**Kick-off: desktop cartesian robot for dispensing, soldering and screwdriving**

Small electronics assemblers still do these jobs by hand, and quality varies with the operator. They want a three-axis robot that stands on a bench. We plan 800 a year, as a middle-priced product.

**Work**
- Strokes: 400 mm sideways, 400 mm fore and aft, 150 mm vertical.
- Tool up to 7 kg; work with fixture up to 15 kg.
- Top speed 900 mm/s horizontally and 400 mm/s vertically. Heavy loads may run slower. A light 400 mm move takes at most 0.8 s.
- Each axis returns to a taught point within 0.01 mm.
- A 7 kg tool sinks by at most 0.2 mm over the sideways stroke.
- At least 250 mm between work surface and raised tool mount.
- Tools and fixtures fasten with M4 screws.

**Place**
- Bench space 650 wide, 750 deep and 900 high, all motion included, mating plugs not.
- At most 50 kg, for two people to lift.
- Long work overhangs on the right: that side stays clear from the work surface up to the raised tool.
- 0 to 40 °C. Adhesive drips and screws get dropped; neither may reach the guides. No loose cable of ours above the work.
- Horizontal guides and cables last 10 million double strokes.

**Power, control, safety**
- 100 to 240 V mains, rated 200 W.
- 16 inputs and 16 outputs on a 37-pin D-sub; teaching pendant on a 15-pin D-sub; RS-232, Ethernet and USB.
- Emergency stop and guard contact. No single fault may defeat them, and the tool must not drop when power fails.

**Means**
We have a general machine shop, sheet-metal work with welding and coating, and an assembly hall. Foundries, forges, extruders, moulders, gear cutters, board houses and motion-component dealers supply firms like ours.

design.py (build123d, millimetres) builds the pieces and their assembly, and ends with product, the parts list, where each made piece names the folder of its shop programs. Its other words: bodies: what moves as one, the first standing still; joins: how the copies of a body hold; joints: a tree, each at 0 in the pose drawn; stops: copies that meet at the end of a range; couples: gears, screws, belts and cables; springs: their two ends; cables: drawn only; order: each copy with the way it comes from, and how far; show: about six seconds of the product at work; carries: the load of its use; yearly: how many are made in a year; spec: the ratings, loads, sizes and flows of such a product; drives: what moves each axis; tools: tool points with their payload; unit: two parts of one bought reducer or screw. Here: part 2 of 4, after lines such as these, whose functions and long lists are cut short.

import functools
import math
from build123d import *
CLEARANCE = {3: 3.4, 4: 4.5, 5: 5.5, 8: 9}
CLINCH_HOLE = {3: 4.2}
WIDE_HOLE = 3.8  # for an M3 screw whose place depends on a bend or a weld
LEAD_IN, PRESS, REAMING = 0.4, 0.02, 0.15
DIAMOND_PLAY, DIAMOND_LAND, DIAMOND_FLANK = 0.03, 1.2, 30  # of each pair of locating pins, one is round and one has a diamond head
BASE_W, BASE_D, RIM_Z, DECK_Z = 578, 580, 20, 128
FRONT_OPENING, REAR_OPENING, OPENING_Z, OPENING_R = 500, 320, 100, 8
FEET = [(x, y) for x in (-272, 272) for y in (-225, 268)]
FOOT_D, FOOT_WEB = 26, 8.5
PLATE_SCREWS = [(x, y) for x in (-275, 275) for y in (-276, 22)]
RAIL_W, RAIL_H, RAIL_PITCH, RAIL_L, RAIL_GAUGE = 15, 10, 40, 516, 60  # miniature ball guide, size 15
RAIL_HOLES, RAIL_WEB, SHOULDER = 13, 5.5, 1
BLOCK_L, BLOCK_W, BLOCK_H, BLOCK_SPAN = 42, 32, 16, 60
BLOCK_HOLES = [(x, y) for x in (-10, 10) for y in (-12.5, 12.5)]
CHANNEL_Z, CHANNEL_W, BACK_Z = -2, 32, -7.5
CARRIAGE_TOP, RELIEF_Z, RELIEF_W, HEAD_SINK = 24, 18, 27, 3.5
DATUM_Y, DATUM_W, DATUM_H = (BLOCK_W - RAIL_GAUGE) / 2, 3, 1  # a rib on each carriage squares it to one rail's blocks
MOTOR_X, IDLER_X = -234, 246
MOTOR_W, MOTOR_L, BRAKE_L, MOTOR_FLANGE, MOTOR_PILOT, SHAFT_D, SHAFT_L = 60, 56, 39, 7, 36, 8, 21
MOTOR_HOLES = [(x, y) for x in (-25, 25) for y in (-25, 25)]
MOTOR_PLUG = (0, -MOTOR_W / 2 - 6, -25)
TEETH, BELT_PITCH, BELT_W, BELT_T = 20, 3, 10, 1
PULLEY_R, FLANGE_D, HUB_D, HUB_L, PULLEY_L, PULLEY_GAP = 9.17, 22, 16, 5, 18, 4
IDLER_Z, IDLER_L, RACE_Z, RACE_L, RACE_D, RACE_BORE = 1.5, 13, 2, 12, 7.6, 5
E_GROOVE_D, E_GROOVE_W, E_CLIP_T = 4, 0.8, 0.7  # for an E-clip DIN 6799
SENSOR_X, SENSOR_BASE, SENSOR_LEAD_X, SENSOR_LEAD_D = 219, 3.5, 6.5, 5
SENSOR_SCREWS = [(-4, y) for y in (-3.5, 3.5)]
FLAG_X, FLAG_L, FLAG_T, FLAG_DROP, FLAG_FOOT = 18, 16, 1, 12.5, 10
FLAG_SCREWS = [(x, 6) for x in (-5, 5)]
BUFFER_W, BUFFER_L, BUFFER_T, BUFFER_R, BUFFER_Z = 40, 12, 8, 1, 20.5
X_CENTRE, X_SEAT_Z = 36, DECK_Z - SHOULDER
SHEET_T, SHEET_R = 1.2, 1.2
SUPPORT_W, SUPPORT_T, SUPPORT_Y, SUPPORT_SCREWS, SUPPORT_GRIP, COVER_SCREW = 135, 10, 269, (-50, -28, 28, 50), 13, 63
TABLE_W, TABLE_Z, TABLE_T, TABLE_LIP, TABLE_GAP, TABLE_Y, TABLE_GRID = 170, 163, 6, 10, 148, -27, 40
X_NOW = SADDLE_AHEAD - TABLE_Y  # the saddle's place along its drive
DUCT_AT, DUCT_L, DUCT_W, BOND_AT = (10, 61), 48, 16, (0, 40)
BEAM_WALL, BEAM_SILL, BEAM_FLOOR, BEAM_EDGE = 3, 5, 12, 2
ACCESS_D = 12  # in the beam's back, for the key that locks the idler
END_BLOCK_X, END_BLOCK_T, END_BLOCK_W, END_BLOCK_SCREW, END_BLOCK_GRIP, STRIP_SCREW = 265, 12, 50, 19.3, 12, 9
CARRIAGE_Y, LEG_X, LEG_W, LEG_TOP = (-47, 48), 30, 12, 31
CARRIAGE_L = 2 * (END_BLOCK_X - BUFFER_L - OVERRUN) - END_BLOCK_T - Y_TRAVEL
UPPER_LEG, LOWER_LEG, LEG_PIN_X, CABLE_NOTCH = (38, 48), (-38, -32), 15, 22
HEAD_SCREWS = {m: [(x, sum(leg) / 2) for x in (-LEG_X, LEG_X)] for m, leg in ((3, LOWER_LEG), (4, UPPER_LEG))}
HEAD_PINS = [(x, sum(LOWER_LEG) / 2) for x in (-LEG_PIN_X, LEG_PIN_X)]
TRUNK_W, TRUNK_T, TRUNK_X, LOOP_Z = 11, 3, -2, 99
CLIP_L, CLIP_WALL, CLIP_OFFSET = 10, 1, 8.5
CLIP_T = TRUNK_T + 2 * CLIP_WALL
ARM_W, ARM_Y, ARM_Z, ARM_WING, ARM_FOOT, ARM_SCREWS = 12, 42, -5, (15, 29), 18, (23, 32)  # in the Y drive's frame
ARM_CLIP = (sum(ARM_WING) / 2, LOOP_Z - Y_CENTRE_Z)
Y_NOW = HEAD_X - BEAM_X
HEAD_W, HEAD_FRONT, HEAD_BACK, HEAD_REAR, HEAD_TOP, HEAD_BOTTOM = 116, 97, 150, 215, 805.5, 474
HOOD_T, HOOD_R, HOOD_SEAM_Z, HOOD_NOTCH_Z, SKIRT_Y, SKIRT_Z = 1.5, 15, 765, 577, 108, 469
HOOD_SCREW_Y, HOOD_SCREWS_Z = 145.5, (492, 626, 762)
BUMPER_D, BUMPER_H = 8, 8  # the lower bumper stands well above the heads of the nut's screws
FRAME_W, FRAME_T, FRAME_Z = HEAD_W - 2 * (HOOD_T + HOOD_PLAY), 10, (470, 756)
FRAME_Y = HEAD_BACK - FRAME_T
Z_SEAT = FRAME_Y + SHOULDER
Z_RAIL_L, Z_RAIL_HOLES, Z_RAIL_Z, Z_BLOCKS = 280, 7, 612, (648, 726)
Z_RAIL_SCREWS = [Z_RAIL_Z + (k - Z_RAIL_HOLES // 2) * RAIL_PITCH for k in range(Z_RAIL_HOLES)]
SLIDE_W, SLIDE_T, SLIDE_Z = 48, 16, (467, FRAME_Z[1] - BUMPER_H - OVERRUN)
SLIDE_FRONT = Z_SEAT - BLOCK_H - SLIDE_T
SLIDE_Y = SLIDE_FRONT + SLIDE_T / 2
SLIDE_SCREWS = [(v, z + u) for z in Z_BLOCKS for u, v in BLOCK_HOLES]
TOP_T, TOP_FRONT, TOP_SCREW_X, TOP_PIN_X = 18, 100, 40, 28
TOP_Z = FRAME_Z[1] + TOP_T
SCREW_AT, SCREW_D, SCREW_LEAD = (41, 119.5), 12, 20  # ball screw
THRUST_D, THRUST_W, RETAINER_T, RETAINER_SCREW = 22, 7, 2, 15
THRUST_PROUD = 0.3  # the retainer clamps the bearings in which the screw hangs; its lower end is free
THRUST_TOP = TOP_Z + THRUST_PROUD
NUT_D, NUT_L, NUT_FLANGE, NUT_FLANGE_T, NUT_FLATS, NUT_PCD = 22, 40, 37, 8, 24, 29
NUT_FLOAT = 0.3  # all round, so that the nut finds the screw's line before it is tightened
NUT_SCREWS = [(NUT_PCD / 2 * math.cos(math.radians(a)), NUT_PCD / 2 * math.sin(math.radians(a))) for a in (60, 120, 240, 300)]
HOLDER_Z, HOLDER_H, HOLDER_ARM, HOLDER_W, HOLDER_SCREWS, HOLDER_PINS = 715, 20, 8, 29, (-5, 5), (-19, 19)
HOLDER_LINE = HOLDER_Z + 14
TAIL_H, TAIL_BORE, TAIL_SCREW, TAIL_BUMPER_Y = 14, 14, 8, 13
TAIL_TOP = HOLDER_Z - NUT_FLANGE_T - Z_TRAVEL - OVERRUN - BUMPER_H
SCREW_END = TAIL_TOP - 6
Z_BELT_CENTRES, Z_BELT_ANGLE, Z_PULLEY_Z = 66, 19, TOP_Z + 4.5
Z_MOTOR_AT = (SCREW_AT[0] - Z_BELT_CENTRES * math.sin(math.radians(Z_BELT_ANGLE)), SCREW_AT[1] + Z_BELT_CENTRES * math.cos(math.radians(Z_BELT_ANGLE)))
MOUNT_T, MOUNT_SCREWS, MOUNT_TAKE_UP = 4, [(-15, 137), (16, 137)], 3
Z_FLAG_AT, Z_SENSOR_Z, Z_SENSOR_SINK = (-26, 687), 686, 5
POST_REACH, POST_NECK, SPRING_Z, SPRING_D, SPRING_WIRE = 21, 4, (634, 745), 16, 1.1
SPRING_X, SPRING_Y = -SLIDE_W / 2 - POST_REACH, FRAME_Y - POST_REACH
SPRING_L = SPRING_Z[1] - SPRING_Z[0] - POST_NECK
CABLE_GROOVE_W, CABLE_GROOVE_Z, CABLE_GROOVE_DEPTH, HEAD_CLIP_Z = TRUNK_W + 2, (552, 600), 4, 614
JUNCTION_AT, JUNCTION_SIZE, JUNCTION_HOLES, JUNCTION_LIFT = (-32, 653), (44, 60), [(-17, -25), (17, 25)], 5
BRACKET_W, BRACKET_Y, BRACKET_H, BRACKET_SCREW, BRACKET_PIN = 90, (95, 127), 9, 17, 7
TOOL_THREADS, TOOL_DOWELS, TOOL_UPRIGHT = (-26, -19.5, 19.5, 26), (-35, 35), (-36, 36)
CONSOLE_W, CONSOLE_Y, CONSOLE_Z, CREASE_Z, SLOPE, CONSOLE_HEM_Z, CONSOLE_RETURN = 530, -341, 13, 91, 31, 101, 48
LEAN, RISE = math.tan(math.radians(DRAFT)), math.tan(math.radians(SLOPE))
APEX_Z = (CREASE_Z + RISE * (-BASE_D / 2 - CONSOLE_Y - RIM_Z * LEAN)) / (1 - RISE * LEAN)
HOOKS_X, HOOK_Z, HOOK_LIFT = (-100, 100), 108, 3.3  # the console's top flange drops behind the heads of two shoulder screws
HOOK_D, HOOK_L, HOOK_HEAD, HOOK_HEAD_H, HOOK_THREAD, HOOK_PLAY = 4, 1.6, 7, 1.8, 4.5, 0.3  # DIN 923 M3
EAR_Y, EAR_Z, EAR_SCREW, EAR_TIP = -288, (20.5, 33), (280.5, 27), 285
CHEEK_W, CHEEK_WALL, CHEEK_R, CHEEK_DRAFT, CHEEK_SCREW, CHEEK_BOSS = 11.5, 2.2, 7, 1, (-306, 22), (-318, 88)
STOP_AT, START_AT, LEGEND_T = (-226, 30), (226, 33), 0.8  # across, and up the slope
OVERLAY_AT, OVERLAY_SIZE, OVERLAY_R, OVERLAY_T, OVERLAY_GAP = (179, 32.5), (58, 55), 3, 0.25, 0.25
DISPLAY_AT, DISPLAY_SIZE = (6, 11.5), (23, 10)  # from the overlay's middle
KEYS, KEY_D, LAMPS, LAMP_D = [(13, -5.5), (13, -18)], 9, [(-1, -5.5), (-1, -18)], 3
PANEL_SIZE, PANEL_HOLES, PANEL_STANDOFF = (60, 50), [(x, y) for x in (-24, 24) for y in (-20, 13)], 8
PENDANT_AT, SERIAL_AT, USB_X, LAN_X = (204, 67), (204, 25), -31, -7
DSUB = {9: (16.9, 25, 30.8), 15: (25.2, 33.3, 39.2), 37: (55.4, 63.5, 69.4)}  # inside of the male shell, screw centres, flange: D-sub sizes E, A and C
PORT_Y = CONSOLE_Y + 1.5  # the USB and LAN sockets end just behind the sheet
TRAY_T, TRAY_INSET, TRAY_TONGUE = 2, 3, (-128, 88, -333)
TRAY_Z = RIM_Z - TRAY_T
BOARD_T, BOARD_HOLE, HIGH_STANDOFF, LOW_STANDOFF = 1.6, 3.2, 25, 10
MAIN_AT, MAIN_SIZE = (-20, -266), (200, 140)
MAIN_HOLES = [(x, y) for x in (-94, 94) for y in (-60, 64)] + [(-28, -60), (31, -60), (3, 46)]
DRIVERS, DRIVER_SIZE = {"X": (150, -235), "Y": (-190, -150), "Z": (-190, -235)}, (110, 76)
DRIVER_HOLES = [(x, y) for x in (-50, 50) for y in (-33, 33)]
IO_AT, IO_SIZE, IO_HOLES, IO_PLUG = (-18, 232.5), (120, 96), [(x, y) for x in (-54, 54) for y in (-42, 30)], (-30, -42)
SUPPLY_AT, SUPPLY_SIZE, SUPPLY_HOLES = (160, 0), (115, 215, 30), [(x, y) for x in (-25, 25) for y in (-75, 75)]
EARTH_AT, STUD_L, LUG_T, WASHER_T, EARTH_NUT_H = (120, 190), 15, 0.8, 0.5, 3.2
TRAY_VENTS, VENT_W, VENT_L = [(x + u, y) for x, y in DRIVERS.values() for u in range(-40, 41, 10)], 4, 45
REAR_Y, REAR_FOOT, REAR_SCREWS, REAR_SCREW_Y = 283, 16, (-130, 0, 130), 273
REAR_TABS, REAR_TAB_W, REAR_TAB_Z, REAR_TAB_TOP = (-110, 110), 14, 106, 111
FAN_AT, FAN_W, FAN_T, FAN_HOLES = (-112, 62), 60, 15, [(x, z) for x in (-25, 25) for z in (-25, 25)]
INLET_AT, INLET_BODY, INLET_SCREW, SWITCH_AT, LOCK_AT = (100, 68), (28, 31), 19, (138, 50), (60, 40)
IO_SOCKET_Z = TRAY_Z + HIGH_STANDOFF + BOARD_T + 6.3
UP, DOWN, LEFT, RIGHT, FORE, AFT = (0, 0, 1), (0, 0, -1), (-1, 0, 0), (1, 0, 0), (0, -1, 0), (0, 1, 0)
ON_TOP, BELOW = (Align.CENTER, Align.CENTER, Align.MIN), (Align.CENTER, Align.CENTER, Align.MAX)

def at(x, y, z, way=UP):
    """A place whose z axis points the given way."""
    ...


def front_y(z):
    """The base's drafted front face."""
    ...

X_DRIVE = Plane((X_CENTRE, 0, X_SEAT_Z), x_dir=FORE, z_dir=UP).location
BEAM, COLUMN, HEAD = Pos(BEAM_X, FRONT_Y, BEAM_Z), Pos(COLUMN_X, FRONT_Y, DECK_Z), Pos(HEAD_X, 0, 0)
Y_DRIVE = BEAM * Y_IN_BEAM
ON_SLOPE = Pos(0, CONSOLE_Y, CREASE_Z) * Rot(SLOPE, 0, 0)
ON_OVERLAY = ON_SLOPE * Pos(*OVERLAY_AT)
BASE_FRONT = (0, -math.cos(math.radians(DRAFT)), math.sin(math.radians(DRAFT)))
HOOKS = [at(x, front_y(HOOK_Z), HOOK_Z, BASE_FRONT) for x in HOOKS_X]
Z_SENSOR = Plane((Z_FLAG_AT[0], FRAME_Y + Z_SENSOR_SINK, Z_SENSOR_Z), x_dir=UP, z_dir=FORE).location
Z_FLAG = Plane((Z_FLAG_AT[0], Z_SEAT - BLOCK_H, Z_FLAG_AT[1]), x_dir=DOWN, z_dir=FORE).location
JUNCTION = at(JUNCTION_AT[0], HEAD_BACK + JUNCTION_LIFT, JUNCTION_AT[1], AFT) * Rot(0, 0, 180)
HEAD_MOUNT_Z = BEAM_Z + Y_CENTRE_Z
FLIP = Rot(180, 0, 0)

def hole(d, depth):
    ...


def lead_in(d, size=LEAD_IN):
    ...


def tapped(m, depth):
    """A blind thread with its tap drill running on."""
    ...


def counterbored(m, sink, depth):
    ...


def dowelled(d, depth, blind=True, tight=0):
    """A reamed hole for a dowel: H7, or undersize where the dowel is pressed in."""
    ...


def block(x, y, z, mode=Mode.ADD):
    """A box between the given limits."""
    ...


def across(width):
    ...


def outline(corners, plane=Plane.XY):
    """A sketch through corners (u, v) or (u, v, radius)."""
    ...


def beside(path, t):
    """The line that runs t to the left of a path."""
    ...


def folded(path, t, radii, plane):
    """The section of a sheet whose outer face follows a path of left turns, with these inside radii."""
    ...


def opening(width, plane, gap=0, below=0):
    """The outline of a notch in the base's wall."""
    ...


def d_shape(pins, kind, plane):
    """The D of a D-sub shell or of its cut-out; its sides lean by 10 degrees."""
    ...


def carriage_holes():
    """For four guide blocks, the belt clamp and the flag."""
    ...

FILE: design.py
def make_carriage():
    """The Y carriage, in its drive's frame: its legs come out through the beam's two slots."""
    (x0, x1), (y0, y1), notch = across(CARRIAGE_L), CARRIAGE_Y, CABLE_NOTCH / 2
    with BuildPart() as part:
        plan = [(x0, y0), (x1, y0), (x1, y1), (notch, y1), (notch, UPPER_LEG[0], 4.5), (-notch, UPPER_LEG[0], 4.5), (-notch, y1), (x0, y1)]
        extrude(outline(plan, Plane.XY.offset(BLOCK_H)), CARRIAGE_TOP - BLOCK_H)
        block((x0, x1), across(RELIEF_W), (BLOCK_H, RELIEF_Z), Mode.SUBTRACT)
        block((x0, x1), (DATUM_Y, DATUM_Y + DATUM_W), (BLOCK_H - DATUM_H, RELIEF_Z))
        block(across(2 * LEG_X + LEG_W), LOWER_LEG, (CARRIAGE_TOP, LEG_TOP))
        for side in (-1, 1):
            block((side * (LEG_X - LEG_W / 2), side * (LEG_X + LEG_W / 2)), UPPER_LEG, (CARRIAGE_TOP, LEG_TOP))
        carriage_holes()
        for m, places in HEAD_SCREWS.items():
            with Locations(*[(x, y, LEG_TOP) for x, y in places]):
                tapped(m, 9)
        with Locations(*[(x, y, LEG_TOP) for x, y in HEAD_PINS]):
            dowelled(3, 6, tight=PRESS)
        with Locations(*[(TRUNK_X, y, CARRIAGE_TOP) for y in ARM_SCREWS]):
            hole(3, CARRIAGE_TOP - BLOCK_H)
    return part.part


def make_cable_arm():
    """In the Y drive's frame: it reaches from the carriage's back between the upper guide blocks and over the trough's wall, and its wing holds the loop's moving end."""
    top, corner, root = ARM_Y + SHEET_T, SHEET_T + SHEET_R, ARM_Z + SHEET_R
    (left, right), screw, behind_blocks = (TRUNK_X + u for u in across(ARM_W)), ARM_CLIP[1] + CLIP_OFFSET, 3.5
    with BuildPart() as part:
        extrude(folded([(top, root), (top, BLOCK_H), (ARM_FOOT, BLOCK_H)], SHEET_T, [SHEET_R], Plane.YZ.offset(left)), ARM_W)
        block((right, ARM_WING[0]), (ARM_Y, top), (root, behind_blocks))
        extrude(folded([(ARM_Y, behind_blocks), (ARM_Y, root - corner), (screw + 3, root - corner)], SHEET_T, [SHEET_R], Plane.YZ.offset(ARM_WING[0])), ARM_WING[1] - ARM_WING[0])
        with Locations(*[(TRUNK_X, y, BLOCK_H) for y in ARM_SCREWS], (ARM_CLIP[0], screw, ARM_Z)):
            hole(CLEARANCE[3], SHEET_T)
    return part.part


# ================================================================ head
def sensor_pocket():
    with BuildSketch(Plane(Z_SENSOR * Pos(1, 0, 0))) as pocket:
        RectangleRounded(24, 18, 3.5)
    return pocket.sketch


def cable_groove():
    with BuildSketch(Plane.XZ.offset(-HEAD_BACK)) as groove:
        with Locations((TRUNK_X, sum(CABLE_GROOVE_Z) / 2)):
            RectangleRounded(CABLE_GROOVE_W, CABLE_GROOVE_Z[1] - CABLE_GROOVE_Z[0], 3.5)
    return groove.sketch


def make_z_frame():
    """The head's back plate."""
    (z0, z1), half = FRAME_Z, FRAME_W / 2
    with BuildPart() as part:
        block((-half, half), (FRAME_Y, HEAD_BACK), FRAME_Z)
        block((-RAIL_W / 2, RAIL_W / 2 + 1), (FRAME_Y, Z_SEAT), FRAME_Z, Mode.SUBTRACT)
        extrude(sensor_pocket(), Z_SENSOR_SINK, mode=Mode.SUBTRACT)
        extrude(cable_groove(), CABLE_GROOVE_DEPTH, mode=Mode.SUBTRACT)
        front = lambda places: Locations(*[at(x, FRAME_Y, z, FORE) for x, z in places])
        junction = [(JUNCTION * Pos(x, y)).position for x, y in JUNCTION_HOLES]
        sensor = [(Z_SENSOR * Pos(x, y)).position for x, y in SENSOR_SCREWS]
        with front([(0, z) for z in Z_RAIL_SCREWS] + [(p.X, p.Z) for p in junction + sensor]):
            hole(3, FRAME_T)
        with front([(Z_FLAG_AT[0], Z_SENSOR_Z + SENSOR_LEAD_X)]):
            hole(SENSOR_LEAD_D + 0.5, FRAME_T)
        with front([(SPRING_X, SPRING_Z[1])]):
            hole(4, FRAME_T)
        for m, places in HEAD_SCREWS.items():
            with front([(x, HEAD_MOUNT_Z + y) for x, y in places]):
                counterbored(m, 5, FRAME_T)
        with front([(TRUNK_X - CLIP_OFFSET, HEAD_CLIP_Z)]):
            counterbored(3, 4.5, FRAME_T)
        with Locations(*[at(x, HEAD_BACK, HEAD_MOUNT_Z + y, AFT) for x, y in HEAD_PINS]):
            dowelled(3, FRAME_T, blind=False)
        with Locations(*[at(SCREW_AT[0] + side * TAIL_SCREW, HEAD_BACK, TAIL_TOP - TAIL_H / 2, AFT) for side in (-1, 1)]):
            counterbored(4, 5, FRAME_T)
        with Locations(*[(side * TOP_SCREW_X, HOOD_SCREW_Y, z1) for side in (-1, 1)]):
            tapped(4, 9)
        with Locations(*[(side * TOP_PIN_X, HOOD_SCREW_Y, z1) for side in (-1, 1)]):
            dowelled(3, 6, tight=PRESS)
        with Locations(*[at(side * half, HOOD_SCREW_Y, z, (side, 0, 0)) for side in (-1, 1) for z in HOOD_SCREWS_Z[:2]]):
            tapped(3, 6)
    return part.part


def make_bearing_plate():
    """Carries the ball screw's thrust bearings and the motor mount."""
    half = FRAME_W / 2
    with BuildPart() as part:
        block((-half, half), (TOP_FRONT, HEAD_BACK), (FRAME_Z[1], TOP_Z))
        with Locations((*SCREW_AT, TOP_Z)):
            hole(THRUST_D, 2 * THRUST_W - THRUST_PROUD)
            hole(THRUST_D - 3, TOP_T)
            lead_in(THRUST_D)
            with Locations((0, -RETAINER_SCREW), (0, RETAINER_SCREW)):
                tapped(3, 7)
        with Locations(*[(side * TOP_SCREW_X, HOOD_SCREW_Y, TOP_Z) for side in (-1, 1)]):
            hole(7.5, 5)
            hole(CLEARANCE[4], TOP_T)
        with Locations(*[(x, y, TOP_Z) for x, y in MOUNT_SCREWS]):
            tapped(4, 9)
        with Locations((0, HOOD_SCREW_Y, TOP_Z)):
            tapped(3, 7)
        with Locations(*[at(side * TOP_PIN_X, HOOD_SCREW_Y, FRAME_Z[1], DOWN) for side in (-1, 1)]):
            dowelled(3, 6)
        with Locations(at(0, SLIDE_Y, FRAME_Z[1], DOWN)):
            tapped(3, 7)
        with Locations(*[at(side * half, HOOD_SCREW_Y, HOOD_SCREWS_Z[2], (side, 0, 0)) for side in (-1, 1)]):
            tapped(3, 6)
    return part.part


def make_retainer():
    """Holds the thrust bearings' outer rings."""
    with BuildPart() as part:
        with BuildSketch():
            RectangleRounded(THRUST_D + 4, 2 * RETAINER_SCREW + 8, 8)
            Circle(THRUST_D / 2 - 2, mode=Mode.SUBTRACT)
            with Locations((0, -RETAINER_SCREW), (0, RETAINER_SCREW)):
                Circle(CLEARANCE[3] / 2, mode=Mode.SUBTRACT)
        extrude(amount=RETAINER_T)
    return part.part


def make_motor_mount():
    """Shifts on two slots to tension the Z belt."""
    (x, y), half, (left, front), (right, _) = Z_MOTOR_AT, MOTOR_W / 2, *MOUNT_SCREWS
    with BuildPart() as part:
        with BuildSketch():
            add(outline([(left - 9, front - 10, 3), (right + 9, front - 10, 3), (right + 9, y - half - 2, 2), (x + half, y - half - 2, 3), (x + half, y + half, 3), (x - half, y + half, 3), (left - 9, y - half, 3)]))
            with Locations((0, HOOD_SCREW_Y - 2)):
                SlotCenterToCenter(2 * MOUNT_TAKE_UP + 1, 9, rotation=90, mode=Mode.SUBTRACT)
            with Locations(*MOUNT_SCREWS):
                SlotCenterToCenter(MOUNT_TAKE_UP, CLEARANCE[4], rotation=90, mode=Mode.SUBTRACT)
            with Locations(Z_MOTOR_AT):
                Circle(MOTOR_PILOT / 2 + 0.15, mode=Mode.SUBTRACT)
                with Locations(*MOTOR_HOLES):
                    Circle(4 / 2, mode=Mode.SUBTRACT)
        extrude(amount=MOUNT_T)
    return part.part


def make_slide():
    back = SLIDE_FRONT + SLIDE_T
    with BuildPart() as part:
        block(across(SLIDE_W), (SLIDE_FRONT, back), SLIDE_Z)
        block((BLOCK_W / 2, SLIDE_W / 2), (back, back + DATUM_H), SLIDE_Z)  # the guide blocks are pushed against this rib
        with Locations(*[at(x, SLIDE_FRONT, z, FORE) for x, z in SLIDE_SCREWS]):
            counterbored(3, SLIDE_T - 4.5, SLIDE_T)
        with Locations(*[at(x, SLIDE_FRONT, HOLDER_LINE, FORE) for x in HOLDER_SCREWS]):
            tapped(4, 10)
        with Locations(*[at(x, SLIDE_FRONT, HOLDER_LINE, FORE) for x in HOLDER_PINS]):
            dowelled(3, 6, tight=PRESS)
        with Locations(*[Z_FLAG * Pos(x, y) * FLIP for x, y in FLAG_SCREWS]):
            tapped(3, 6)
        with Locations(at(-SLIDE_W / 2, SPRING_Y, SPRING_Z[0], LEFT)):
            tapped(4, 5.5)
        with Locations(*[at(side * BRACKET_SCREW, SLIDE_Y, SLIDE_Z[0], DOWN) for side in (-1, 1)]):
            tapped(4, 10)
        with Locations(*[at(side * BRACKET_PIN, SLIDE_Y, SLIDE_Z[0], DOWN) for side in (-1, 1)]):
            dowelled(3, 6, tight=PRESS)
    return part.part


def make_nut_holder():
    """Joins the ball nut to the slide's face."""
    (x, y), front, edge = SCREW_AT, SLIDE_FRONT - HOLDER_ARM, SLIDE_W / 2
    with BuildPart() as part:
        plan = [(-edge, front), (x + HOLDER_W / 2, front, 3), (x + HOLDER_W / 2, y + NUT_FLANGE / 2, 3), (edge + 4, y + NUT_FLANGE / 2, 3), (edge + 4, SLIDE_FRONT, 3.5), (-edge, SLIDE_FRONT)]
        extrude(outline(plan, Plane.XY.offset(HOLDER_Z)), HOLDER_H)
        with Locations(at(x, y, HOLDER_Z, DOWN)):
            hole(NUT_D + 2 * NUT_FLOAT, HOLDER_H)
            lead_in(NUT_D + 2 * NUT_FLOAT)
            with Locations(*NUT_SCREWS):
                tapped(3, 9)
        with Locations(*[at(u, front, HOLDER_LINE, FORE) for u in HOLDER_SCREWS]):
            counterbored(4, 4.5, HOLDER_ARM)
        with Locations(*[at(u, SLIDE_FRONT, HOLDER_LINE, AFT) for u in HOLDER_PINS]):
            dowelled(3, HOLDER_ARM, blind=False)
    return part.part


def make_tail_block():
    """The lower Z stop; the ball screw's end hangs free in its bore."""
    x, y = SCREW_AT
    with BuildPart() as part:
        block((x - 13, x + 13), (y - 12, FRAME_Y), (TAIL_TOP - TAIL_H, TAIL_TOP))
        with Locations((x, y, TAIL_TOP)):
            hole(TAIL_BORE, TAIL_H)
            with Locations((0, TAIL_BUMPER_Y)):
                tapped(3, 7)
        with Locations(*[at(x + side * TAIL_SCREW, FRAME_Y, TAIL_TOP - TAIL_H / 2, AFT) for side in (-1, 1)]):
            tapped(4, 8.5)
    return part.part


def make_tool_bracket():
    (y0, y1), half, top = BRACKET_Y, BRACKET_W / 2, SLIDE_Z[0]
    with BuildPart() as part:
        side = [(half, y0), (half, y0 + 12), (half - 4, y0 + 12, 3.5), (half - 4, y1, 3)]
        extrude(outline(side + [(-c[0], *c[1:]) for c in side[::-1]], Plane.XY.offset(top - BRACKET_H)), BRACKET_H)
        with Locations(*[at(s * BRACKET_SCREW, SLIDE_Y, top - BRACKET_H, DOWN) for s in (-1, 1)]):
            counterbored(4, 5, BRACKET_H)
        with Locations(*[(s * BRACKET_PIN, SLIDE_Y, top) for s in (-1, 1)]):
            dowelled(3, BRACKET_H, blind=False)
        with Locations(*[(x, SLIDE_Y, top) for x in TOOL_UPRIGHT]):
            hole(4, BRACKET_H)
        with Locations(*[at(x, y0, top - BRACKET_H / 2, FORE) for x in TOOL_THREADS]):
            tapped(4, 8)
        with Locations(*[at(x, y0, top - BRACKET_H / 2, FORE) for x in TOOL_DOWELS]):
            dowelled(3, 6)
    return part.part


def make_balance_spring():
    with BuildPart() as part:
        Cylinder(SPRING_D / 2, SPRING_L, align=ON_TOP)
        Cylinder(SPRING_D / 2 - SPRING_WIRE, SPRING_L, align=ON_TOP, mode=Mode.SUBTRACT)
    return part.part


HOOD_PATH = [(HEAD_REAR, HOOD_SEAM_Z), (HEAD_REAR, HEAD_TOP), (HEAD_FRONT, HEAD_TOP), (HEAD_FRONT, HEAD_BOTTOM)]
HOOD_RADII = [HOOD_R - HOOD_T] * 2


def make_hood_front():
    """The head cover's front and top, welded to its sides."""
    with BuildPart() as part:
        extrude(folded(HOOD_PATH, HOOD_T, HOOD_RADII, Plane.YZ), HEAD_W / 2, both=True)
        with Locations((0, HOOD_SCREW_Y, HEAD_TOP)):
            hole(WIDE_HOLE, HOOD_T)
    return part.part


def make_hood_side():
    """Drawn flat: x and y are the robot's y and z."""
    rear, top_rear, top_front, front = beside(HOOD_PATH, HOOD_T)
    step = HEAD_BOTTOM - SKIRT_Z
    with BuildPart() as part:
        extrude(outline([(rear[0], HOOD_NOTCH_Z), (*top_rear, HOOD_RADII[0]), (*top_front, HOOD_RADII[1]), front, (SKIRT_Y - step, HEAD_BOTTOM), (SKIRT_Y, SKIRT_Z),
                         (HEAD_BACK + 0.5, SKIRT_Z, 2), (HEAD_BACK + 0.5, HOOD_NOTCH_Z, 2)]), HOOD_T)
        with Locations(*[(HOOD_SCREW_Y, z, HOOD_T) for z in HOOD_SCREWS_Z]):
            hole(WIDE_HOLE, HOOD_T)
    return part.part


def make_hood_back():
    """Closes the cover behind."""
    with BuildPart() as part:
        block(across(HEAD_W), (HOOD_NOTCH_Z, HOOD_SEAM_Z), (0, HOOD_T))
    return part.part


# ================================================================ console
CONSOLE_PATH = [(front_y(CONSOLE_HEM_Z), CONSOLE_HEM_Z), (front_y(APEX_Z), APEX_Z), (CONSOLE_Y, CREASE_Z), (CONSOLE_Y, CONSOLE_Z), (CONSOLE_Y + CONSOLE_RETURN, CONSOLE_Z)]
MAIN_Z = TRAY_Z + HIGH_STANDOFF
USB_SIZE, LAN_SIZE, PORT_GAP = (14.6, 7), (16, 13.5), 0.8


def key_windows(plane, gap):
    """For the display, the keys and the lamps."""
    with BuildSketch(plane) as windows:
        with Locations(DISPLAY_AT):
            Rectangle(DISPLAY_SIZE[0] + 2 * gap, DISPLAY_SIZE[1] + 2 * gap)
        with Locations(*KEYS):
            Circle(KEY_D / 2 + gap)
        with Locations(*LAMPS):
            Circle(LAMP_D / 2 + gap)
    return windows.sketch


def make_console():
    with BuildPart() as part:
        extrude(folded(CONSOLE_PATH, SHEET_T, [SHEET_R] * 3, Plane.YZ), CONSOLE_W / 2, both=True)
        for place, d in ((STOP_AT, 16.2), (START_AT, 22.3)):
            with Locations(ON_SLOPE * Pos(*place)):
                hole(d, SHEET_T)
        extrude(key_windows(Plane(ON_OVERLAY), 0.5), -SHEET_T, mode=Mode.SUBTRACT)
        with Locations(*[ON_OVERLAY * Pos(*p) for p in PANEL_HOLES]):
            hole(CLINCH_HOLE[3], SHEET_T)
        face = Plane.XZ.offset(-CONSOLE_Y)
        with BuildSketch(face):
            for x, (w, h) in ((USB_X, USB_SIZE), (LAN_X, LAN_SIZE)):
                with Locations((x, MAIN_Z + BOARD_T + h / 2)):
                    Rectangle(w + 2 * PORT_GAP, h + 2 * PORT_GAP)
            for pins, place in ((15, PENDANT_AT), (9, SERIAL_AT)):
                with Locations(place):
                    add(d_shape(pins, "cut-out", Plane.XY))
                    with GridLocations(DSUB[pins][1], 0, 2, 1):
                        Circle(3.2 / 2)
        extrude(amount=-SHEET_T, mode=Mode.SUBTRACT)
        # top flange: two notches that pass over the hook screws' heads and drop onto their shoulders, and one for the panel board
        with BuildSketch(*[Plane(place) for place in HOOKS]):
            with Locations((0, HOOK_HEAD / 2 + HOOK_PLAY - HOOK_LIFT)):
                RectangleRounded(HOOK_HEAD + 3, 2 * HOOK_HEAD, 1, align=(Align.CENTER, Align.MAX))
            Circle(HOOK_D / 2 + HOOK_PLAY)
        extrude(amount=SHEET_T, mode=Mode.SUBTRACT)
        with BuildSketch(Plane(at(0, front_y(CONSOLE_HEM_Z), CONSOLE_HEM_Z, BASE_FRONT))):
            with Locations((OVERLAY_AT[0], 0)):
                RectangleRounded(PANEL_SIZE[0] + 6, 33, 3)
        extrude(amount=SHEET_T, mode=Mode.SUBTRACT)
    return part.part


def console_end(side):
    """Welded into one end of the console; its ear is screwed to the base."""
    _, apex, crease, low, tail = beside(CONSOLE_PATH, SHEET_T)
    x, bend, (z0, z1) = CONSOLE_W / 2, EAR_Y - SHEET_T - SHEET_R, EAR_Z
    under = lambda y: crease[1] + (y - crease[0]) * RISE
    with BuildPart() as part:
        plan = [(*low, 2), (bend - 2, low[1]), (bend - 2, z0), (bend, z0), (bend, z1), (bend - 2, z1), (bend - 2, under(bend - 2)), (*crease, 2)]
        extrude(outline(plan, Plane.YZ.offset(side * (x - SHEET_T / 2))), SHEET_T / 2, both=True)
        path = [(side * EAR_TIP, EAR_Y), (side * (x - SHEET_T), EAR_Y), (side * (x - SHEET_T), bend - 1)]
        extrude(folded(path[::side], SHEET_T, [SHEET_R], Plane.XY.offset(z0)), z1 - z0)
        with Locations(at(side * EAR_SCREW[0], EAR_Y, EAR_SCREW[1], AFT)):
            hole(WIDE_HOLE, SHEET_T)
        for place, d in ((CHEEK_SCREW, CLINCH_HOLE[3]), (CHEEK_BOSS, 3.2)):
            with Locations(at(side * x, *place, (side, 0, 0))):
                hole(d, SHEET_T)
    return part.part


def make_right_console_end():
    return console_end(1)


def make_left_console_end():
    return console_end(-1)


def cheek_body(wall=0):
    """The cheek's outside or, with a wall, the room in it; x = 0 is the console's end."""
    top = APEX_Z - 1.2
    rim = [(front_y(CONSOLE_Z) - 0.3, CONSOLE_Z), (front_y(top) - 0.3, top), (CONSOLE_Y + (top - CREASE_Z) / RISE, top), (CONSOLE_Y, CREASE_Z), (CONSOLE_Y, CONSOLE_Z)]
    if wall:
        rim = [rim[0], (front_y(APEX_Z) - 0.3, APEX_Z - 0.2), *rim[3:]]
        rim = beside([rim[-1], *rim, rim[0]], wall)[1:-1]
    with BuildPart() as part:
        extrude(outline(rim, Plane.YZ), CHEEK_W - wall, taper=CHEEK_DRAFT)
        crest = part.faces().sort_by(Axis.X)[-1].edges().filter_by(lambda e: e.length > 20 and e.center().Z > 30).sort_by(Axis.Y)[:2]
        fillet(crest, CHEEK_R - wall)
    return part.part


CHEEK_SEAT = 2.2


def cheek_recess():
    with BuildPart() as part:
        with Locations(at(CHEEK_SEAT, *CHEEK_SCREW, RIGHT)):
            Cone(3.1, 3.3, CHEEK_W, align=ON_TOP)
    return part.part


@functools.cache
def make_right_cheek():
    with BuildPart() as part:
        add(cheek_body())
        add(cheek_body(CHEEK_WALL), mode=Mode.SUBTRACT)
        with Locations(at(0, *CHEEK_SCREW, RIGHT)):
            Cone(4.6, 4.8, CHEEK_W - 1, align=ON_TOP)
            Cone(1.8, 1.7, CHEEK_SEAT, align=ON_TOP, mode=Mode.SUBTRACT)
        with Locations(at(0, *CHEEK_BOSS, RIGHT)):
            Cone(2.9, 3.1, CHEEK_W - 1, align=ON_TOP)
            Cone(1.2, 1.1, CHEEK_W - CHEEK_WALL, align=ON_TOP, mode=Mode.SUBTRACT)
        add(cheek_recess(), mode=Mode.SUBTRACT)
    return part.part


def make_left_cheek():
    with BuildPart() as part:
        add(mirror(make_right_cheek(), Plane.YZ, mode=Mode.PRIVATE))
    return part.part


def make_overlay():
    with BuildPart() as part:
        with BuildSketch():
            RectangleRounded(*OVERLAY_SIZE, OVERLAY_R)
            add(key_windows(Plane.XY, OVERLAY_GAP), mode=Mode.SUBTRACT)
        extrude(amount=OVERLAY_T)
    return part.part


# ================================================================ control tray
HIGH_POSTS = [(MAIN_AT[0] + x, MAIN_AT[1] + y) for x, y in MAIN_HOLES] + [(IO_AT[0] + x, IO_AT[1] + y) for x, y in IO_HOLES]
LOW_POSTS = [(u + x, v + y) for u, v in DRIVERS.values() for x, y in DRIVER_HOLES]
SUPPLY_SCREWS = [(SUPPLY_AT[0] + x, SUPPLY_AT[1] + y) for x, y in SUPPLY_HOLES]

def make_tray():
    """The bottom plate; its tongue carries the main board into the console."""
    w, d, (x0, x1, tip) = BASE_W / 2 - TRAY_INSET, BASE_D / 2 - TRAY_INSET, TRAY_TONGUE
    with BuildPart() as part:
        with BuildSketch():
            add(outline([(-w, -d, 8), (x0, -d, 3), (x0, tip, 3), (x1, tip, 3), (x1, -d, 3), (w, -d, 8), (w, d, 8), (-w, d, 8)]))
            for places, d in ((FEET, CLEARANCE[5]), (PLATE_SCREWS + SUPPLY_SCREWS, CLEARANCE[4]), (HIGH_POSTS + LOW_POSTS, CLINCH_HOLE[3]), ([EARTH_AT], 4),
                              ([(x, REAR_SCREW_Y) for x in REAR_SCREWS], CLEARANCE[3])):
                with Locations(*places):
                    Circle(d / 2, mode=Mode.SUBTRACT)
            with Locations(*TRAY_VENTS):
                SlotOverall(VENT_L, VENT_W, rotation=90, mode=Mode.SUBTRACT)
        extrude(amount=TRAY_T)
    return part.part


def make_rear_panel():
    corner, face = SHEET_T + SHEET_R, Plane.XZ.offset(-REAR_Y)
    with BuildPart() as part:
        extrude(opening(REAR_OPENING, face, gap=0.6), SHEET_T)
        for x in REAR_TABS:
            (left, right), root = (x + u for u in across(REAR_TAB_W)), OPENING_Z - 2
            extrude(outline([(left, root), (right, root), (right, REAR_TAB_TOP, 3), (left, REAR_TAB_TOP, 3)], face), SHEET_T)
        block(across(REAR_OPENING), (REAR_Y - SHEET_T, REAR_Y), (RIM_Z, RIM_Z + corner), Mode.SUBTRACT)
        extrude(folded([(REAR_Y - REAR_FOOT, RIM_Z), (REAR_Y, RIM_Z), (REAR_Y, RIM_Z + 2 * corner)], SHEET_T, [SHEET_R], Plane.YZ), REAR_OPENING / 2 - 4, both=True)
        with Locations(*[(x, REAR_SCREW_Y, RIM_Z + SHEET_T) for x in REAR_SCREWS]):
            hole(CLINCH_HOLE[3], SHEET_T)
        with BuildSketch(face):
            with Locations(*[(x, REAR_TAB_Z) for x in REAR_TABS]):
                Circle(WIDE_HOLE / 2)
            with Locations(FAN_AT):
                with Locations(*FAN_HOLES):
                    Circle(CLEARANCE[4] / 2)
                for k in range(-4, 5):
                    with Locations((6 * k, 0)):
                        SlotOverall(2 * math.sqrt(28 ** 2 - (6 * k) ** 2), 3.5, rotation=90)
            with Locations(INLET_AT):
                RectangleRounded(INLET_BODY[0] + 0.6, INLET_BODY[1] + 0.6, 2)
                with GridLocations(2 * INLET_SCREW, 0, 2, 1):
                    Circle(CLINCH_HOLE[3] / 2)
            with Locations(SWITCH_AT):
                Rectangle(12.9, 19.2)
            with Locations(LOCK_AT):
                Circle(16.2 / 2)
            with Locations((IO_AT[0], IO_SOCKET_Z)):
                add(d_shape(37, "cut-out", Plane.XY))
                with GridLocations(DSUB[37][1], 0, 2, 1):
                    Circle(3.2 / 2)
        extrude(amount=SHEET_T, mode=Mode.SUBTRACT)
    return part.part


def bare_board(size, holes):
    with BuildPart() as part:
        with BuildSketch():
            Rectangle(*size)
            with Locations(*holes):
                Circle(BOARD_HOLE / 2, mode=Mode.SUBTRACT)
        extrude(amount=BOARD_T)
    return part.part


# the sockets' legs: pitch, distance behind the mouth, hole
USB_LEGS, LAN_LEGS, LAN_TABS, MOUTH_Y = (13.14, 9.8, 2.3), (11.42, 10.5, 3.25), (15.5, 13.55, 1.6), PORT_Y + 0.5 - MAIN_AT[1]


def make_main_board():
    with BuildPart() as part:
        add(bare_board(MAIN_SIZE, MAIN_HOLES))
        for x, (pitch, back, d) in ((USB_X, USB_LEGS), (LAN_X, LAN_LEGS), (LAN_X, LAN_TABS)):
            with Locations((x - MAIN_AT[0], MOUTH_Y + back, BOARD_T)), GridLocations(pitch, 0, 2, 1):
                Hole(d / 2)
    return part.part


def make_driver_board():
    return bare_board(DRIVER_SIZE, DRIVER_HOLES)


def make_io_board():
    return bare_board(IO_SIZE, IO_HOLES)


def make_panel_board():
    return bare_board(PANEL_SIZE, PANEL_HOLES)


def make_junction_board():
    return bare_board(JUNCTION_SIZE, JUNCTION_HOLES)


# ================================================================ standard parts; a screw's origin is under its head
def key_socket(across_flats, top, depth):
    with BuildSketch(Plane.XY.offset(top)) as hexagon:
        RegularPolygon(across_flats / 2, 6, major_radius=False)
    extrude(hexagon.sketch, -depth, mode=Mode.SUBTRACT)


def cross_recess(width, top, depth):
    with Locations((0, 0, top)):
        Box(width, width / 4, depth, align=BELOW, mode=Mode.SUBTRACT)
        Box(width / 4, width, depth, align=BELOW, mode=Mode.SUBTRACT)


def turned(corners):
    """Revolves corners (r, z) about z."""
    revolve(outline(corners, Plane.XZ), Axis.Z)


def shank(m, length):
    return [(0, -length), (0.38 * m, -length), (m / 2, 0.12 * m - length), (m / 2, 0)]


@functools.cache
def socket_screw(m, length):
    r = {3: 2.75, 4: 3.5, 5: 4.25}[m]
    with BuildPart() as screw:
        turned(shank(m, length) + [(r, 0), (r, 0.9 * m), (r - 0.1 * m, m), (0, m)])
        key_socket({3: 2.5, 4: 3, 5: 4}[m], m, 0.55 * m)
    return screw.part


@functools.cache
def button_screw(m, length):
    r, h = 0.95 * m, 0.55 * m
    with BuildPart() as screw:
        turned(shank(m, length) + [(r, 0), (r, 0.15 * h), (0.65 * m, h, 0.4 * m), (0, h)])
        key_socket({3: 2, 4: 2.5, 5: 3}[m], h, 0.6 * h)
    return screw.part


@functools.cache
def pan_screw(m, length):
    r, h = {2.9: (2.75, 2.4), 3: (2.8, 2.4), 4: (4, 3.1)}[m]
    with BuildPart() as screw:
        turned(shank(m, length) + [(r, 0), (r, h, 0.55 * h), (0, h)])
        cross_recess(m, h, 0.55 * h)
    return screw.part


@functools.cache
def countersunk_screw(m, length):
    with BuildPart() as screw:
        turned(shank(m, length)[:-1] + [(m / 2, -0.62 * m), (1.12 * m, 0), (0, 0)])
        key_socket(2, 0, 1.3)
    return screw.part


@functools.cache
def set_screw(m, length):
    with BuildPart() as screw:
        turned(shank(m, length) + [(0, 0)])
        key_socket(m / 2, 0, 1.5)
    return screw.part


@functools.cache
def nut(m, across_flats, height):
    with BuildPart() as part:
        with BuildSketch():
            RegularPolygon(across_flats / 2, 6, major_radius=False)
            Circle(m / 2, mode=Mode.SUBTRACT)
        extrude(amount=height)
    return part.part


@functools.cache
def ring(bore, outside, height):
    with BuildPart() as part:
        turned([(bore / 2, 0), (outside / 2, 0), (outside / 2, height), (bore / 2, height)])
    return part.part


@functools.cache
def pin(d, length):
    with BuildPart() as part:
        Cylinder(d / 2, length, align=ON_TOP)
        chamfer(part.edges().filter_by(GeomType.CIRCLE), d / 10)
    return part.part


@functools.cache
def diamond_pin(d, length):
    """Its head bears on two lands and is relieved along x, towards its round partner, so the distance between the two holes may stray."""
    r, head, shank, edge, flank = d / 2, (d - DIAMOND_PLAY) / 2, length / 2 - 0.5, d / 10, math.tan(math.radians(DIAMOND_FLANK))
    tip = math.sqrt(head**2 - DIAMOND_LAND**2 / 4) + DIAMOND_LAND / 2 / flank
    with BuildPart() as part:
        turned([(0, 0), (r - edge, 0), (r, edge), (r, shank), (head, shank), (head, length - edge), (head - edge, length), (0, length)])
        with BuildSketch(Plane.XY.offset(shank)):
            Circle(d)
            Polygon((tip * flank, 0), (0, tip), (-tip * flank, 0), (0, -tip), align=None, mode=Mode.SUBTRACT)
        extrude(amount=length, mode=Mode.SUBTRACT)
    return part.part


@functools.cache
def clinch_nut(m):
    r, h = {3: (3.15, 1.5)}[m]
    with BuildPart() as part:
        turned([(m / 2, -0.9), (CLINCH_HOLE[m] / 2, -0.9), (CLINCH_HOLE[m] / 2, 0), (r, 0), (r, h), (m / 2, h)])
    return part.part


def make_e_clip():
    """Opens toward -x; its three lugs are drawn as one."""
    with BuildPart() as part:
        with BuildSketch():
            Circle(9 / 2)
            Circle(E_GROOVE_D / 2, mode=Mode.SUBTRACT)
            Rectangle(9, E_GROOVE_D - 0.7, align=(Align.MAX, Align.CENTER), mode=Mode.SUBTRACT)
        extrude(amount=E_CLIP_T)
    return part.part


def make_hook_screw():
    with BuildPart() as part:
        turned(shank(3, HOOK_THREAD) + [(HOOK_D / 2, 0), (HOOK_D / 2, HOOK_L), (HOOK_HEAD / 2, HOOK_L), (HOOK_HEAD / 2, HOOK_L + HOOK_HEAD_H, 0.5), (0, HOOK_L + HOOK_HEAD_H)])
        with Locations((0, 0, HOOK_L + HOOK_HEAD_H)):
            Box(HOOK_HEAD, 0.8, HOOK_HEAD_H / 2, align=BELOW, mode=Mode.SUBTRACT)
    return part.part


def make_rod_nut():
    """With a nylon insert."""
    with BuildPart() as part:
        add(nut(8, 13, 6.8))
        turned([(4, 6.8), (6.1, 6.8), (6.1, 9.2, 0.9), (4, 9.2)])
    return part.part


def make_tie_rod():
    with BuildPart() as part:
        Cylinder(8 / 2, ROD_L, align=BELOW)
    return part.part


ROD_L = 365


def rail_section(play=0):
    w, h = RAIL_W / 2 + play, RAIL_H + play
    side = [(w, 0), (w, 6 + play), (w - 1, 6.7 + play), (w - 1, 7.9 - play), (w, 8.6 - play), (w, h)]
    return outline(side + [(-u, v) for u, v in side[::-1]], Plane.YZ)


def rail(length, holes):
    with BuildPart() as part:
        extrude(rail_section(), length / 2, both=True)
        with Locations((0, 0, RAIL_H)), GridLocations(RAIL_PITCH, 0, holes, 1):
            hole(6, RAIL_H - RAIL_WEB)
            hole(3.5, RAIL_H)
    return part.part


def make_rail():
    return rail(RAIL_L, RAIL_HOLES)


def make_z_rail():
    return rail(Z_RAIL_L, Z_RAIL_HOLES)


def make_guide_block():
    with BuildPart() as part:
        block(across(27), across(BLOCK_W), (4, BLOCK_H))
        block(across(BLOCK_L), across(BLOCK_W - 1), (4, BLOCK_H - 0.5))  # end caps with wipers
        extrude(rail_section(0.04), BLOCK_L, both=True, mode=Mode.SUBTRACT)
        with Locations(*[(x, y, BLOCK_H) for x, y in BLOCK_HOLES]):
            hole(3, 4.5)
    return part.part


def stator(brake):
    """60 mm frame; the flange's face is z = 0."""
    with BuildPart() as part:
        with BuildSketch():
            RectangleRounded(MOTOR_W, MOTOR_W, 4)
            with Locations(*MOTOR_HOLES):
                Circle(CLEARANCE[4] / 2, mode=Mode.SUBTRACT)
        extrude(amount=-MOTOR_FLANGE)
        with BuildSketch() as body:
            Rectangle(MOTOR_W, MOTOR_W)
            chamfer(body.vertices(), 16)
        extrude(amount=-MOTOR_L)
        if brake:
            with Locations((0, 0, -MOTOR_L)):
                Cylinder(MOTOR_W / 2 - 2, BRAKE_L, align=BELOW)
        Cylinder((MOTOR_PILOT - 0.04) / 2, 1.5, align=ON_TOP)
        block((-8, 8), (MOTOR_PLUG[1], -MOTOR_W / 2), (MOTOR_PLUG[2] - 4, MOTOR_PLUG[2] + 4))
        with Locations((0, 0, 1.5)):
            hole(SHAFT_D + 0.06, MOTOR_L - 1)
        with Locations((0, 0, -12)):
            hole(30.4, 32)
    return part.part


def make_motor():
    return stator(False)


def make_brake_motor():
    return stator(True)


def flats(d, z0, z1):
    """Two flats at right angles for a pulley's set screws."""
    block((d / 2 - 0.5, d), across(d), (z0, z1), Mode.SUBTRACT)
    block(across(d), (d / 2 - 0.5, d), (z0, z1), Mode.SUBTRACT)


def make_rotor():
    with BuildPart() as part:
        turned([(0, -53), (SHAFT_D / 2, -53), (SHAFT_D / 2, -43.95), (15, -43.95), (15, -12.05), (SHAFT_D / 2, -12.05), (SHAFT_D / 2, SHAFT_L - LEAD_IN), (SHAFT_D / 2 - LEAD_IN, SHAFT_L), (0, SHAFT_L)])
        flats(SHAFT_D, 3, SHAFT_L)
    return part.part


def toothed_wheel(z, length):
    """Twenty S3M teeth between two flanges."""
    with Locations((0, 0, z), (0, 0, z + length - 1)):
        Cylinder(FLANGE_D / 2, 1, align=ON_TOP)
    with BuildSketch(Plane.XY.offset(z + 1)) as teeth:
        Circle(PULLEY_R)
        with PolarLocations(PULLEY_R - 0.2, TEETH):
            Circle(0.95, mode=Mode.SUBTRACT)
    extrude(teeth.sketch, length - 2)


def make_idler():
    """The turning part, with its bearings' outer rings."""
    with BuildPart() as part:
        toothed_wheel(0, IDLER_L)
        with Locations((0, 0, IDLER_L), FLIP):
            hole(FLANGE_D / 2, 1)
            hole(RACE_D + 0.2, IDLER_L)
    return part.part


def pulley(bore):
    with BuildPart() as part:
        Cylinder(HUB_D / 2, HUB_L, align=ON_TOP)
        toothed_wheel(HUB_L, PULLEY_L - HUB_L)
        with Locations((0, 0, PULLEY_L)):
            hole(bore, PULLEY_L)
        with Locations(*SET_SCREWS):
            hole(3, HUB_D / 2 - 2)
    return part.part


SET_SCREWS = [at(HUB_D / 2, 0, HUB_L / 2, RIGHT), at(0, HUB_D / 2, HUB_L / 2, AFT)]


def make_pulley():
    return pulley(SHAFT_D)


def make_screw_pulley():
    return pulley(6)


def belt(centres):
    """Along +x from its first pulley; drawn to the root of its teeth."""
    with BuildPart() as part:
        with BuildSketch():
            with Locations((centres / 2, 0)):
                SlotCenterToCenter(centres, 2 * (PULLEY_R + BELT_T))
                SlotCenterToCenter(centres, 2 * PULLEY_R, mode=Mode.SUBTRACT)
        extrude(amount=BELT_W)
    return part.part


def make_belt():
    return belt(IDLER_X - MOTOR_X)


def make_z_belt():
    return belt(Z_BELT_CENTRES)


SCREW_SHOULDER = THRUST_TOP - 2 * THRUST_W


def make_ball_screw():
    """Rolled, with its upper end machined to order; its groove is left plain."""
    r, low, top = SCREW_D / 2, SCREW_END, Z_PULLEY_Z + PULLEY_L - 1
    with BuildPart() as part:
        turned([(0, low), (r - 1, low), (r, low + 1), (r, SCREW_SHOULDER), (4, SCREW_SHOULDER),
                (4, Z_PULLEY_Z), (3, Z_PULLEY_Z), (3, top - LEAD_IN), (3 - LEAD_IN, top), (0, top)])
        flats(6, Z_PULLEY_Z + 0.5, top)
    return part.part


def make_ball_nut():
    """A slim nut to the screw maker's drawing, not a catalogue size."""
    with BuildPart() as part:
        with BuildSketch():
            Circle(NUT_FLANGE / 2)
            Rectangle(NUT_FLATS, NUT_FLANGE + 1, mode=Mode.INTERSECT)
            with Locations(*NUT_SCREWS):
                Circle(3 / 2 + NUT_FLOAT, mode=Mode.SUBTRACT)
        extrude(amount=-NUT_FLANGE_T)
        Cylinder((NUT_D - 0.04) / 2, NUT_L - NUT_FLANGE_T, align=ON_TOP)
        with Locations((0, 0, NUT_L)):
            hole(SCREW_D + 0.06, 2 * NUT_L)
    return part.part


def make_sensor():
    """Slotted optical switch; its lead leaves through the base."""
    with BuildPart() as part:
        block((-8, 10), across(13), (0, SENSOR_BASE))
        for side in (-1, 1):
            block((3, 10), (side * 2.5, side * 6.5), (SENSOR_BASE, 12))
        with Locations(*[(x, y, SENSOR_BASE) for x, y in SENSOR_SCREWS]):
            hole(3.2, SENSOR_BASE)
    return part.part


def make_bumper():
    with BuildPart() as part:
        turned(shank(3, 6) + [(BUMPER_D / 2, 0), (BUMPER_D / 2, BUMPER_H, 1), (0, BUMPER_H)])
    return part.part


def make_spring_post():
    neck, head = (POST_REACH + side * (SPRING_D + 1) / 2 for side in (-1, 1))
    with BuildPart() as part:
        turned(shank(4, 5) + [(3, 0), (3, neck), (POST_NECK / 2, neck), (POST_NECK / 2, head), (3, head), (3, head + 1), (0, head + 1)])
        with BuildSketch():
            RegularPolygon(7 / 2, 6, major_radius=False)
        extrude(amount=6)
    return part.part


SPACER_L = 30


def make_hood_spacer():
    with BuildPart() as part:
        with BuildSketch():
            RegularPolygon(5.5 / 2, 6, major_radius=False)
        extrude(amount=SPACER_L)
        Cylinder(3 / 2, 6, align=BELOW)
        with Locations((0, 0, SPACER_L)):
            hole(3, 8)
    return part.part


def make_cable_clip():
    """Stands on z = 0 and closes round a flat cable that runs along x."""
    with BuildPart() as part:
        block(across(CLIP_L), (-TRUNK_W / 2 - CLIP_WALL, CLIP_OFFSET + 3), (0, CLIP_T))
        block(across(CLIP_L), across(TRUNK_W), (CLIP_WALL, CLIP_WALL + TRUNK_T), Mode.SUBTRACT)
        with Locations((0, CLIP_OFFSET, CLIP_T)):
            hole(3, CLIP_T)
    return part.part


def make_blind_grommet():
    """Its flange lies on z = 0."""
    r = ACCESS_D / 2 + 0.2
    with BuildPart() as part:
        turned([(0, 0), (r - 2, 0), (r - 2, -BEAM_WALL), (r, -BEAM_WALL), (r, 0), (r + 1.5, 0), (r + 1.5, 1.5, 1), (0, 1.5)])
    return part.part


def make_grommet():
    """Lines a cable duct; its flange lies on z = 0."""
    with BuildPart() as part:
        with BuildSketch():
            SlotOverall(DUCT_L + 2, DUCT_W + 2)
        extrude(amount=1.5)
        with BuildSketch():
            SlotOverall(DUCT_L + 0.4, DUCT_W + 0.4)
        extrude(amount=-BEAM_FLOOR)
        with BuildSketch():
            SlotOverall(DUCT_L - 3, DUCT_W - 3)
        extrude(amount=BEAM_FLOOR, both=True, mode=Mode.SUBTRACT)
    return part.part


def make_jack_post():
    with BuildPart() as part:
        with BuildSketch():
            RegularPolygon(4.75 / 2, 6, major_radius=False)
        extrude(amount=4.8)
        Cylinder(3 / 2, 6, align=BELOW)
        with Locations((0, 0, 4.8)):
            hole(2.4, 4)
    return part.part


def d_sub(pins, depth):
    """Its flange lies against the panel's inner face, z = 0."""
    with BuildPart() as part:
        block(across(DSUB[pins][2]), across(12.6), (-1, 0))
        block(across(DSUB[pins][2]), across(12.6 if pins == 37 else 8), (-depth, -1))
        shell = "male" if pins == 9 else "female"
        extrude(d_shape(pins, shell, Plane.XY), 6)
        extrude(d_shape(pins, shell + " mouth", Plane.XY.offset(6)), -5 if pins == 9 else -0.6, mode=Mode.SUBTRACT)
        with GridLocations(DSUB[pins][1], 0, 2, 1):
            hole(3, 6)
    return part.part


def make_pendant_socket():
    return d_sub(15, 10)


def make_serial_plug():
    return d_sub(9, 10)


def make_io_socket():
    return d_sub(37, 13)


def port(size, depth, mouth):
    """A socket that lies on its board, z = 0, with its mouth at y = 0."""
    with BuildPart() as part:
        block(across(size[0]), (0, depth), (0, size[1]))
        block(across(mouth[0]), (0, 9), ((size[1] - mouth[1]) / 2, (size[1] + mouth[1]) / 2), Mode.SUBTRACT)
    return part.part


def make_usb_socket():
    return port(USB_SIZE, 15, (12.5, 5.1))  # USB type A


def make_lan_socket():
    return port(LAN_SIZE, 21, (11.8, 9))  # RJ45


BUTTON_DEPTH = 26


def make_stop_button():
    with BuildPart() as part:
        turned([(0, -BUTTON_DEPTH), (8, -BUTTON_DEPTH), (8, 0), (11, 0), (11, 7), (14.5, 10), (14.5, 19, 3), (9, 20.5), (0, 20.5)])
    return part.part


def make_start_bezel():
    with BuildPart() as part:
        turned([(0, -BUTTON_DEPTH), (11, -BUTTON_DEPTH), (11, 0), (14, 0), (13, 2), (10.5, 2), (10.5, -2), (0, -2)])
    return part.part


def make_start_cap():
    with BuildPart() as part:
        turned([(0, -2), (10.5, -2), (10.5, 2.4, 0.8), (0, 2.4)])
    return part.part


def make_lock_socket():
    with BuildPart() as part:
        turned([(0, -20), (8, -20), (8, 0), (9.5, 0), (9.5, 2), (8, 2), (8, 8), (6.5, 8), (6.5, 1), (0, 1)])
    return part.part


def make_lock_plug():
    """Bridges the interlock while no guard or light curtain is plugged in."""
    with BuildPart() as part:
        turned([(0, 1.5), (6.4, 1.5), (6.4, 8), (8, 8), (8, 2.5), (9.5, 2.5), (9.5, 12, 1), (0, 12)])
    return part.part


def make_display():
    with BuildPart() as part:
        Box(*DISPLAY_SIZE, PANEL_STANDOFF, align=ON_TOP)
    return part.part


def make_key():
    with BuildPart() as part:
        Box(6, 6, 4, align=ON_TOP)
        turned([(0, 4), (KEY_D / 2, 4), (KEY_D / 2, PANEL_STANDOFF + 0.8, 0.6), (0, PANEL_STANDOFF + 0.8)])
    return part.part


def make_lamp():
    with BuildPart() as part:
        turned([(0, 0), (2, 0), (2, 4), (1.5, 4), (1.5, PANEL_STANDOFF + 0.8, 1.2), (0, PANEL_STANDOFF + 0.8)])
    return part.part


def make_supply():
    w, length, h = SUPPLY_SIZE
    with BuildPart() as part:
        Box(w, length, h, align=ON_TOP)
        block(across(w - 20), (length / 2 - 14, length / 2), (h - 12, h), Mode.SUBTRACT)  # terminal strip
        with Locations(*[at(x, y, 0, DOWN) for x, y in SUPPLY_HOLES]):
            hole(4, 5)
    return part.part


def make_fan():
    with BuildPart() as part:
        with BuildSketch():
            RectangleRounded(FAN_W, FAN_W, 4)
            Circle(FAN_W / 2 - 1.5, mode=Mode.SUBTRACT)
            Circle(12)
            Rectangle(FAN_W - 2, 3, rotation=0)
            with Locations(*FAN_HOLES):
                Circle(4 / 2, mode=Mode.SUBTRACT)
        extrude(amount=FAN_T)
        with Locations((0, 0, FAN_T / 2)), PolarLocations(19, 7, start_angle=15):
            Box(16, 12, 1, rotation=(35, 0, 0))
    return part.part


INLET_DEPTH = 46


def make_inlet():
    """IEC C14 with filter and fuse drawer; its flange lies on the panel, z = 0."""
    with BuildPart() as part:
        with BuildSketch():
            RectangleRounded(*INLET_BODY, 2)
        extrude(amount=-INLET_DEPTH)
        with BuildSketch():
            RectangleRounded(2 * INLET_SCREW + 8, INLET_BODY[1] + 4, 6)
            with GridLocations(2 * INLET_SCREW, 0, 2, 1):
                Circle(CLEARANCE[3] / 2, mode=Mode.SUBTRACT)
        extrude(amount=3)
        block(across(24.5), (-4, 12.3), (-13, 3), Mode.SUBTRACT)
        with Locations((-7, 2, -13), (7, 2, -13), (0, 6, -13)):
            Box(2, 4, 13, align=ON_TOP)
    return part.part


def make_rocker():
    with BuildPart() as part:
        block(across(21), across(15), (0, 2))
        block(across(19), across(12.7), (-11, 0))
        with Locations((-3.5, 0, -11), (3.5, 0, -11)):
            Box(0.8, 4.8, 6.1, align=BELOW)
        extrude(outline([(-8.3, 2), (8.3, 2), (8.3, 5.1), (-8.3, 3.1)], Plane.XZ), 5, both=True)
    return part.part


def make_foot():
    with BuildPart() as part:
        turned([(5.5, 0), (FOOT_D / 2 - 1, 0, 2), (FOOT_D / 2, TRAY_Z), (2.75, TRAY_Z), (2.75, TRAY_Z - FOOT_WEB), (5.5, TRAY_Z - FOOT_WEB)])
    return part.part


# ================================================================ where things stand
DRIVES = (X_DRIVE, Y_DRIVE)
CARRIAGES = (X_DRIVE * Pos(X_NOW, 0), Y_DRIVE * Pos(Y_NOW, 0))
MOTORS = (*(drive * Pos(MOTOR_X, 0, BACK_Z) for drive in DRIVES), HEAD * Pos(*Z_MOTOR_AT, TOP_Z) * Rot(0, 0, -90))
PULLEYS = (*(motor * Pos(0, 0, PULLEY_GAP) for motor in MOTORS[:2]), MOTORS[2] * Pos(0, 0, Z_PULLEY_Z - TOP_Z))
IDLERS = [drive * Pos(IDLER_X, 0) for drive in DRIVES]
SENSORS = (*(drive * Pos(SENSOR_X, 0, CHANNEL_Z) for drive in DRIVES), HEAD * Z_SENSOR)
FLAGS = (*(carriage * Pos(FLAG_X, 0, RELIEF_Z) for carriage in CARRIAGES), HEAD * Z_FLAG)
TABLE = Pos(X_CENTRE, TABLE_Y, TABLE_Z)
SUPPORTS = [Pos(X_CENTRE, 0, DECK_Z) * Rot(0, 0, turn) * Pos(0, SUPPORT_Y) for turn in (0, 180)]
GUARDS = [X_DRIVE * Rot(0, 0, turn) * Pos(0, 0, SHOULDER) for turn in (0, 180)]
END_BLOCKS = [Y_DRIVE * Rot(0, 0, turn) * Pos(END_BLOCK_X, 0) for turn in (0, 180)]
BUFFERS = [*(place * Pos(0, -SUPPORT_T / 2, BUFFER_Z - SHOULDER - BUFFER_T / 2) for place in SUPPORTS), *(place * Pos(-END_BLOCK_T / 2, 0, BUFFER_Z - BUFFER_T / 2) * Rot(0, 0, -90) for place in END_BLOCKS)]
Z_GUIDE = HEAD * Plane((0, Z_SEAT, 0), x_dir=UP, z_dir=FORE).location
SCREW = HEAD * Pos(*SCREW_AT)
TRAY, SIDES = Pos(0, 0, TRAY_Z), (1, -1)
MAIN, IO = Pos(*MAIN_AT, MAIN_Z), Pos(*IO_AT, MAIN_Z)
DRIVER = {axis: Pos(*place, TRAY_Z + LOW_STANDOFF) * Rot(0, 0, 180) for axis, place in DRIVERS.items()}
PANEL = ON_OVERLAY * Pos(0, 0, -PANEL_STANDOFF - BOARD_T)
STOP, START = ON_SLOPE * Pos(*STOP_AT), ON_SLOPE * Pos(*START_AT)
ON_CONSOLE = {pins: at(x, CONSOLE_Y + SHEET_T, z, FORE) for pins, (x, z) in ((15, PENDANT_AT), (9, SERIAL_AT))}
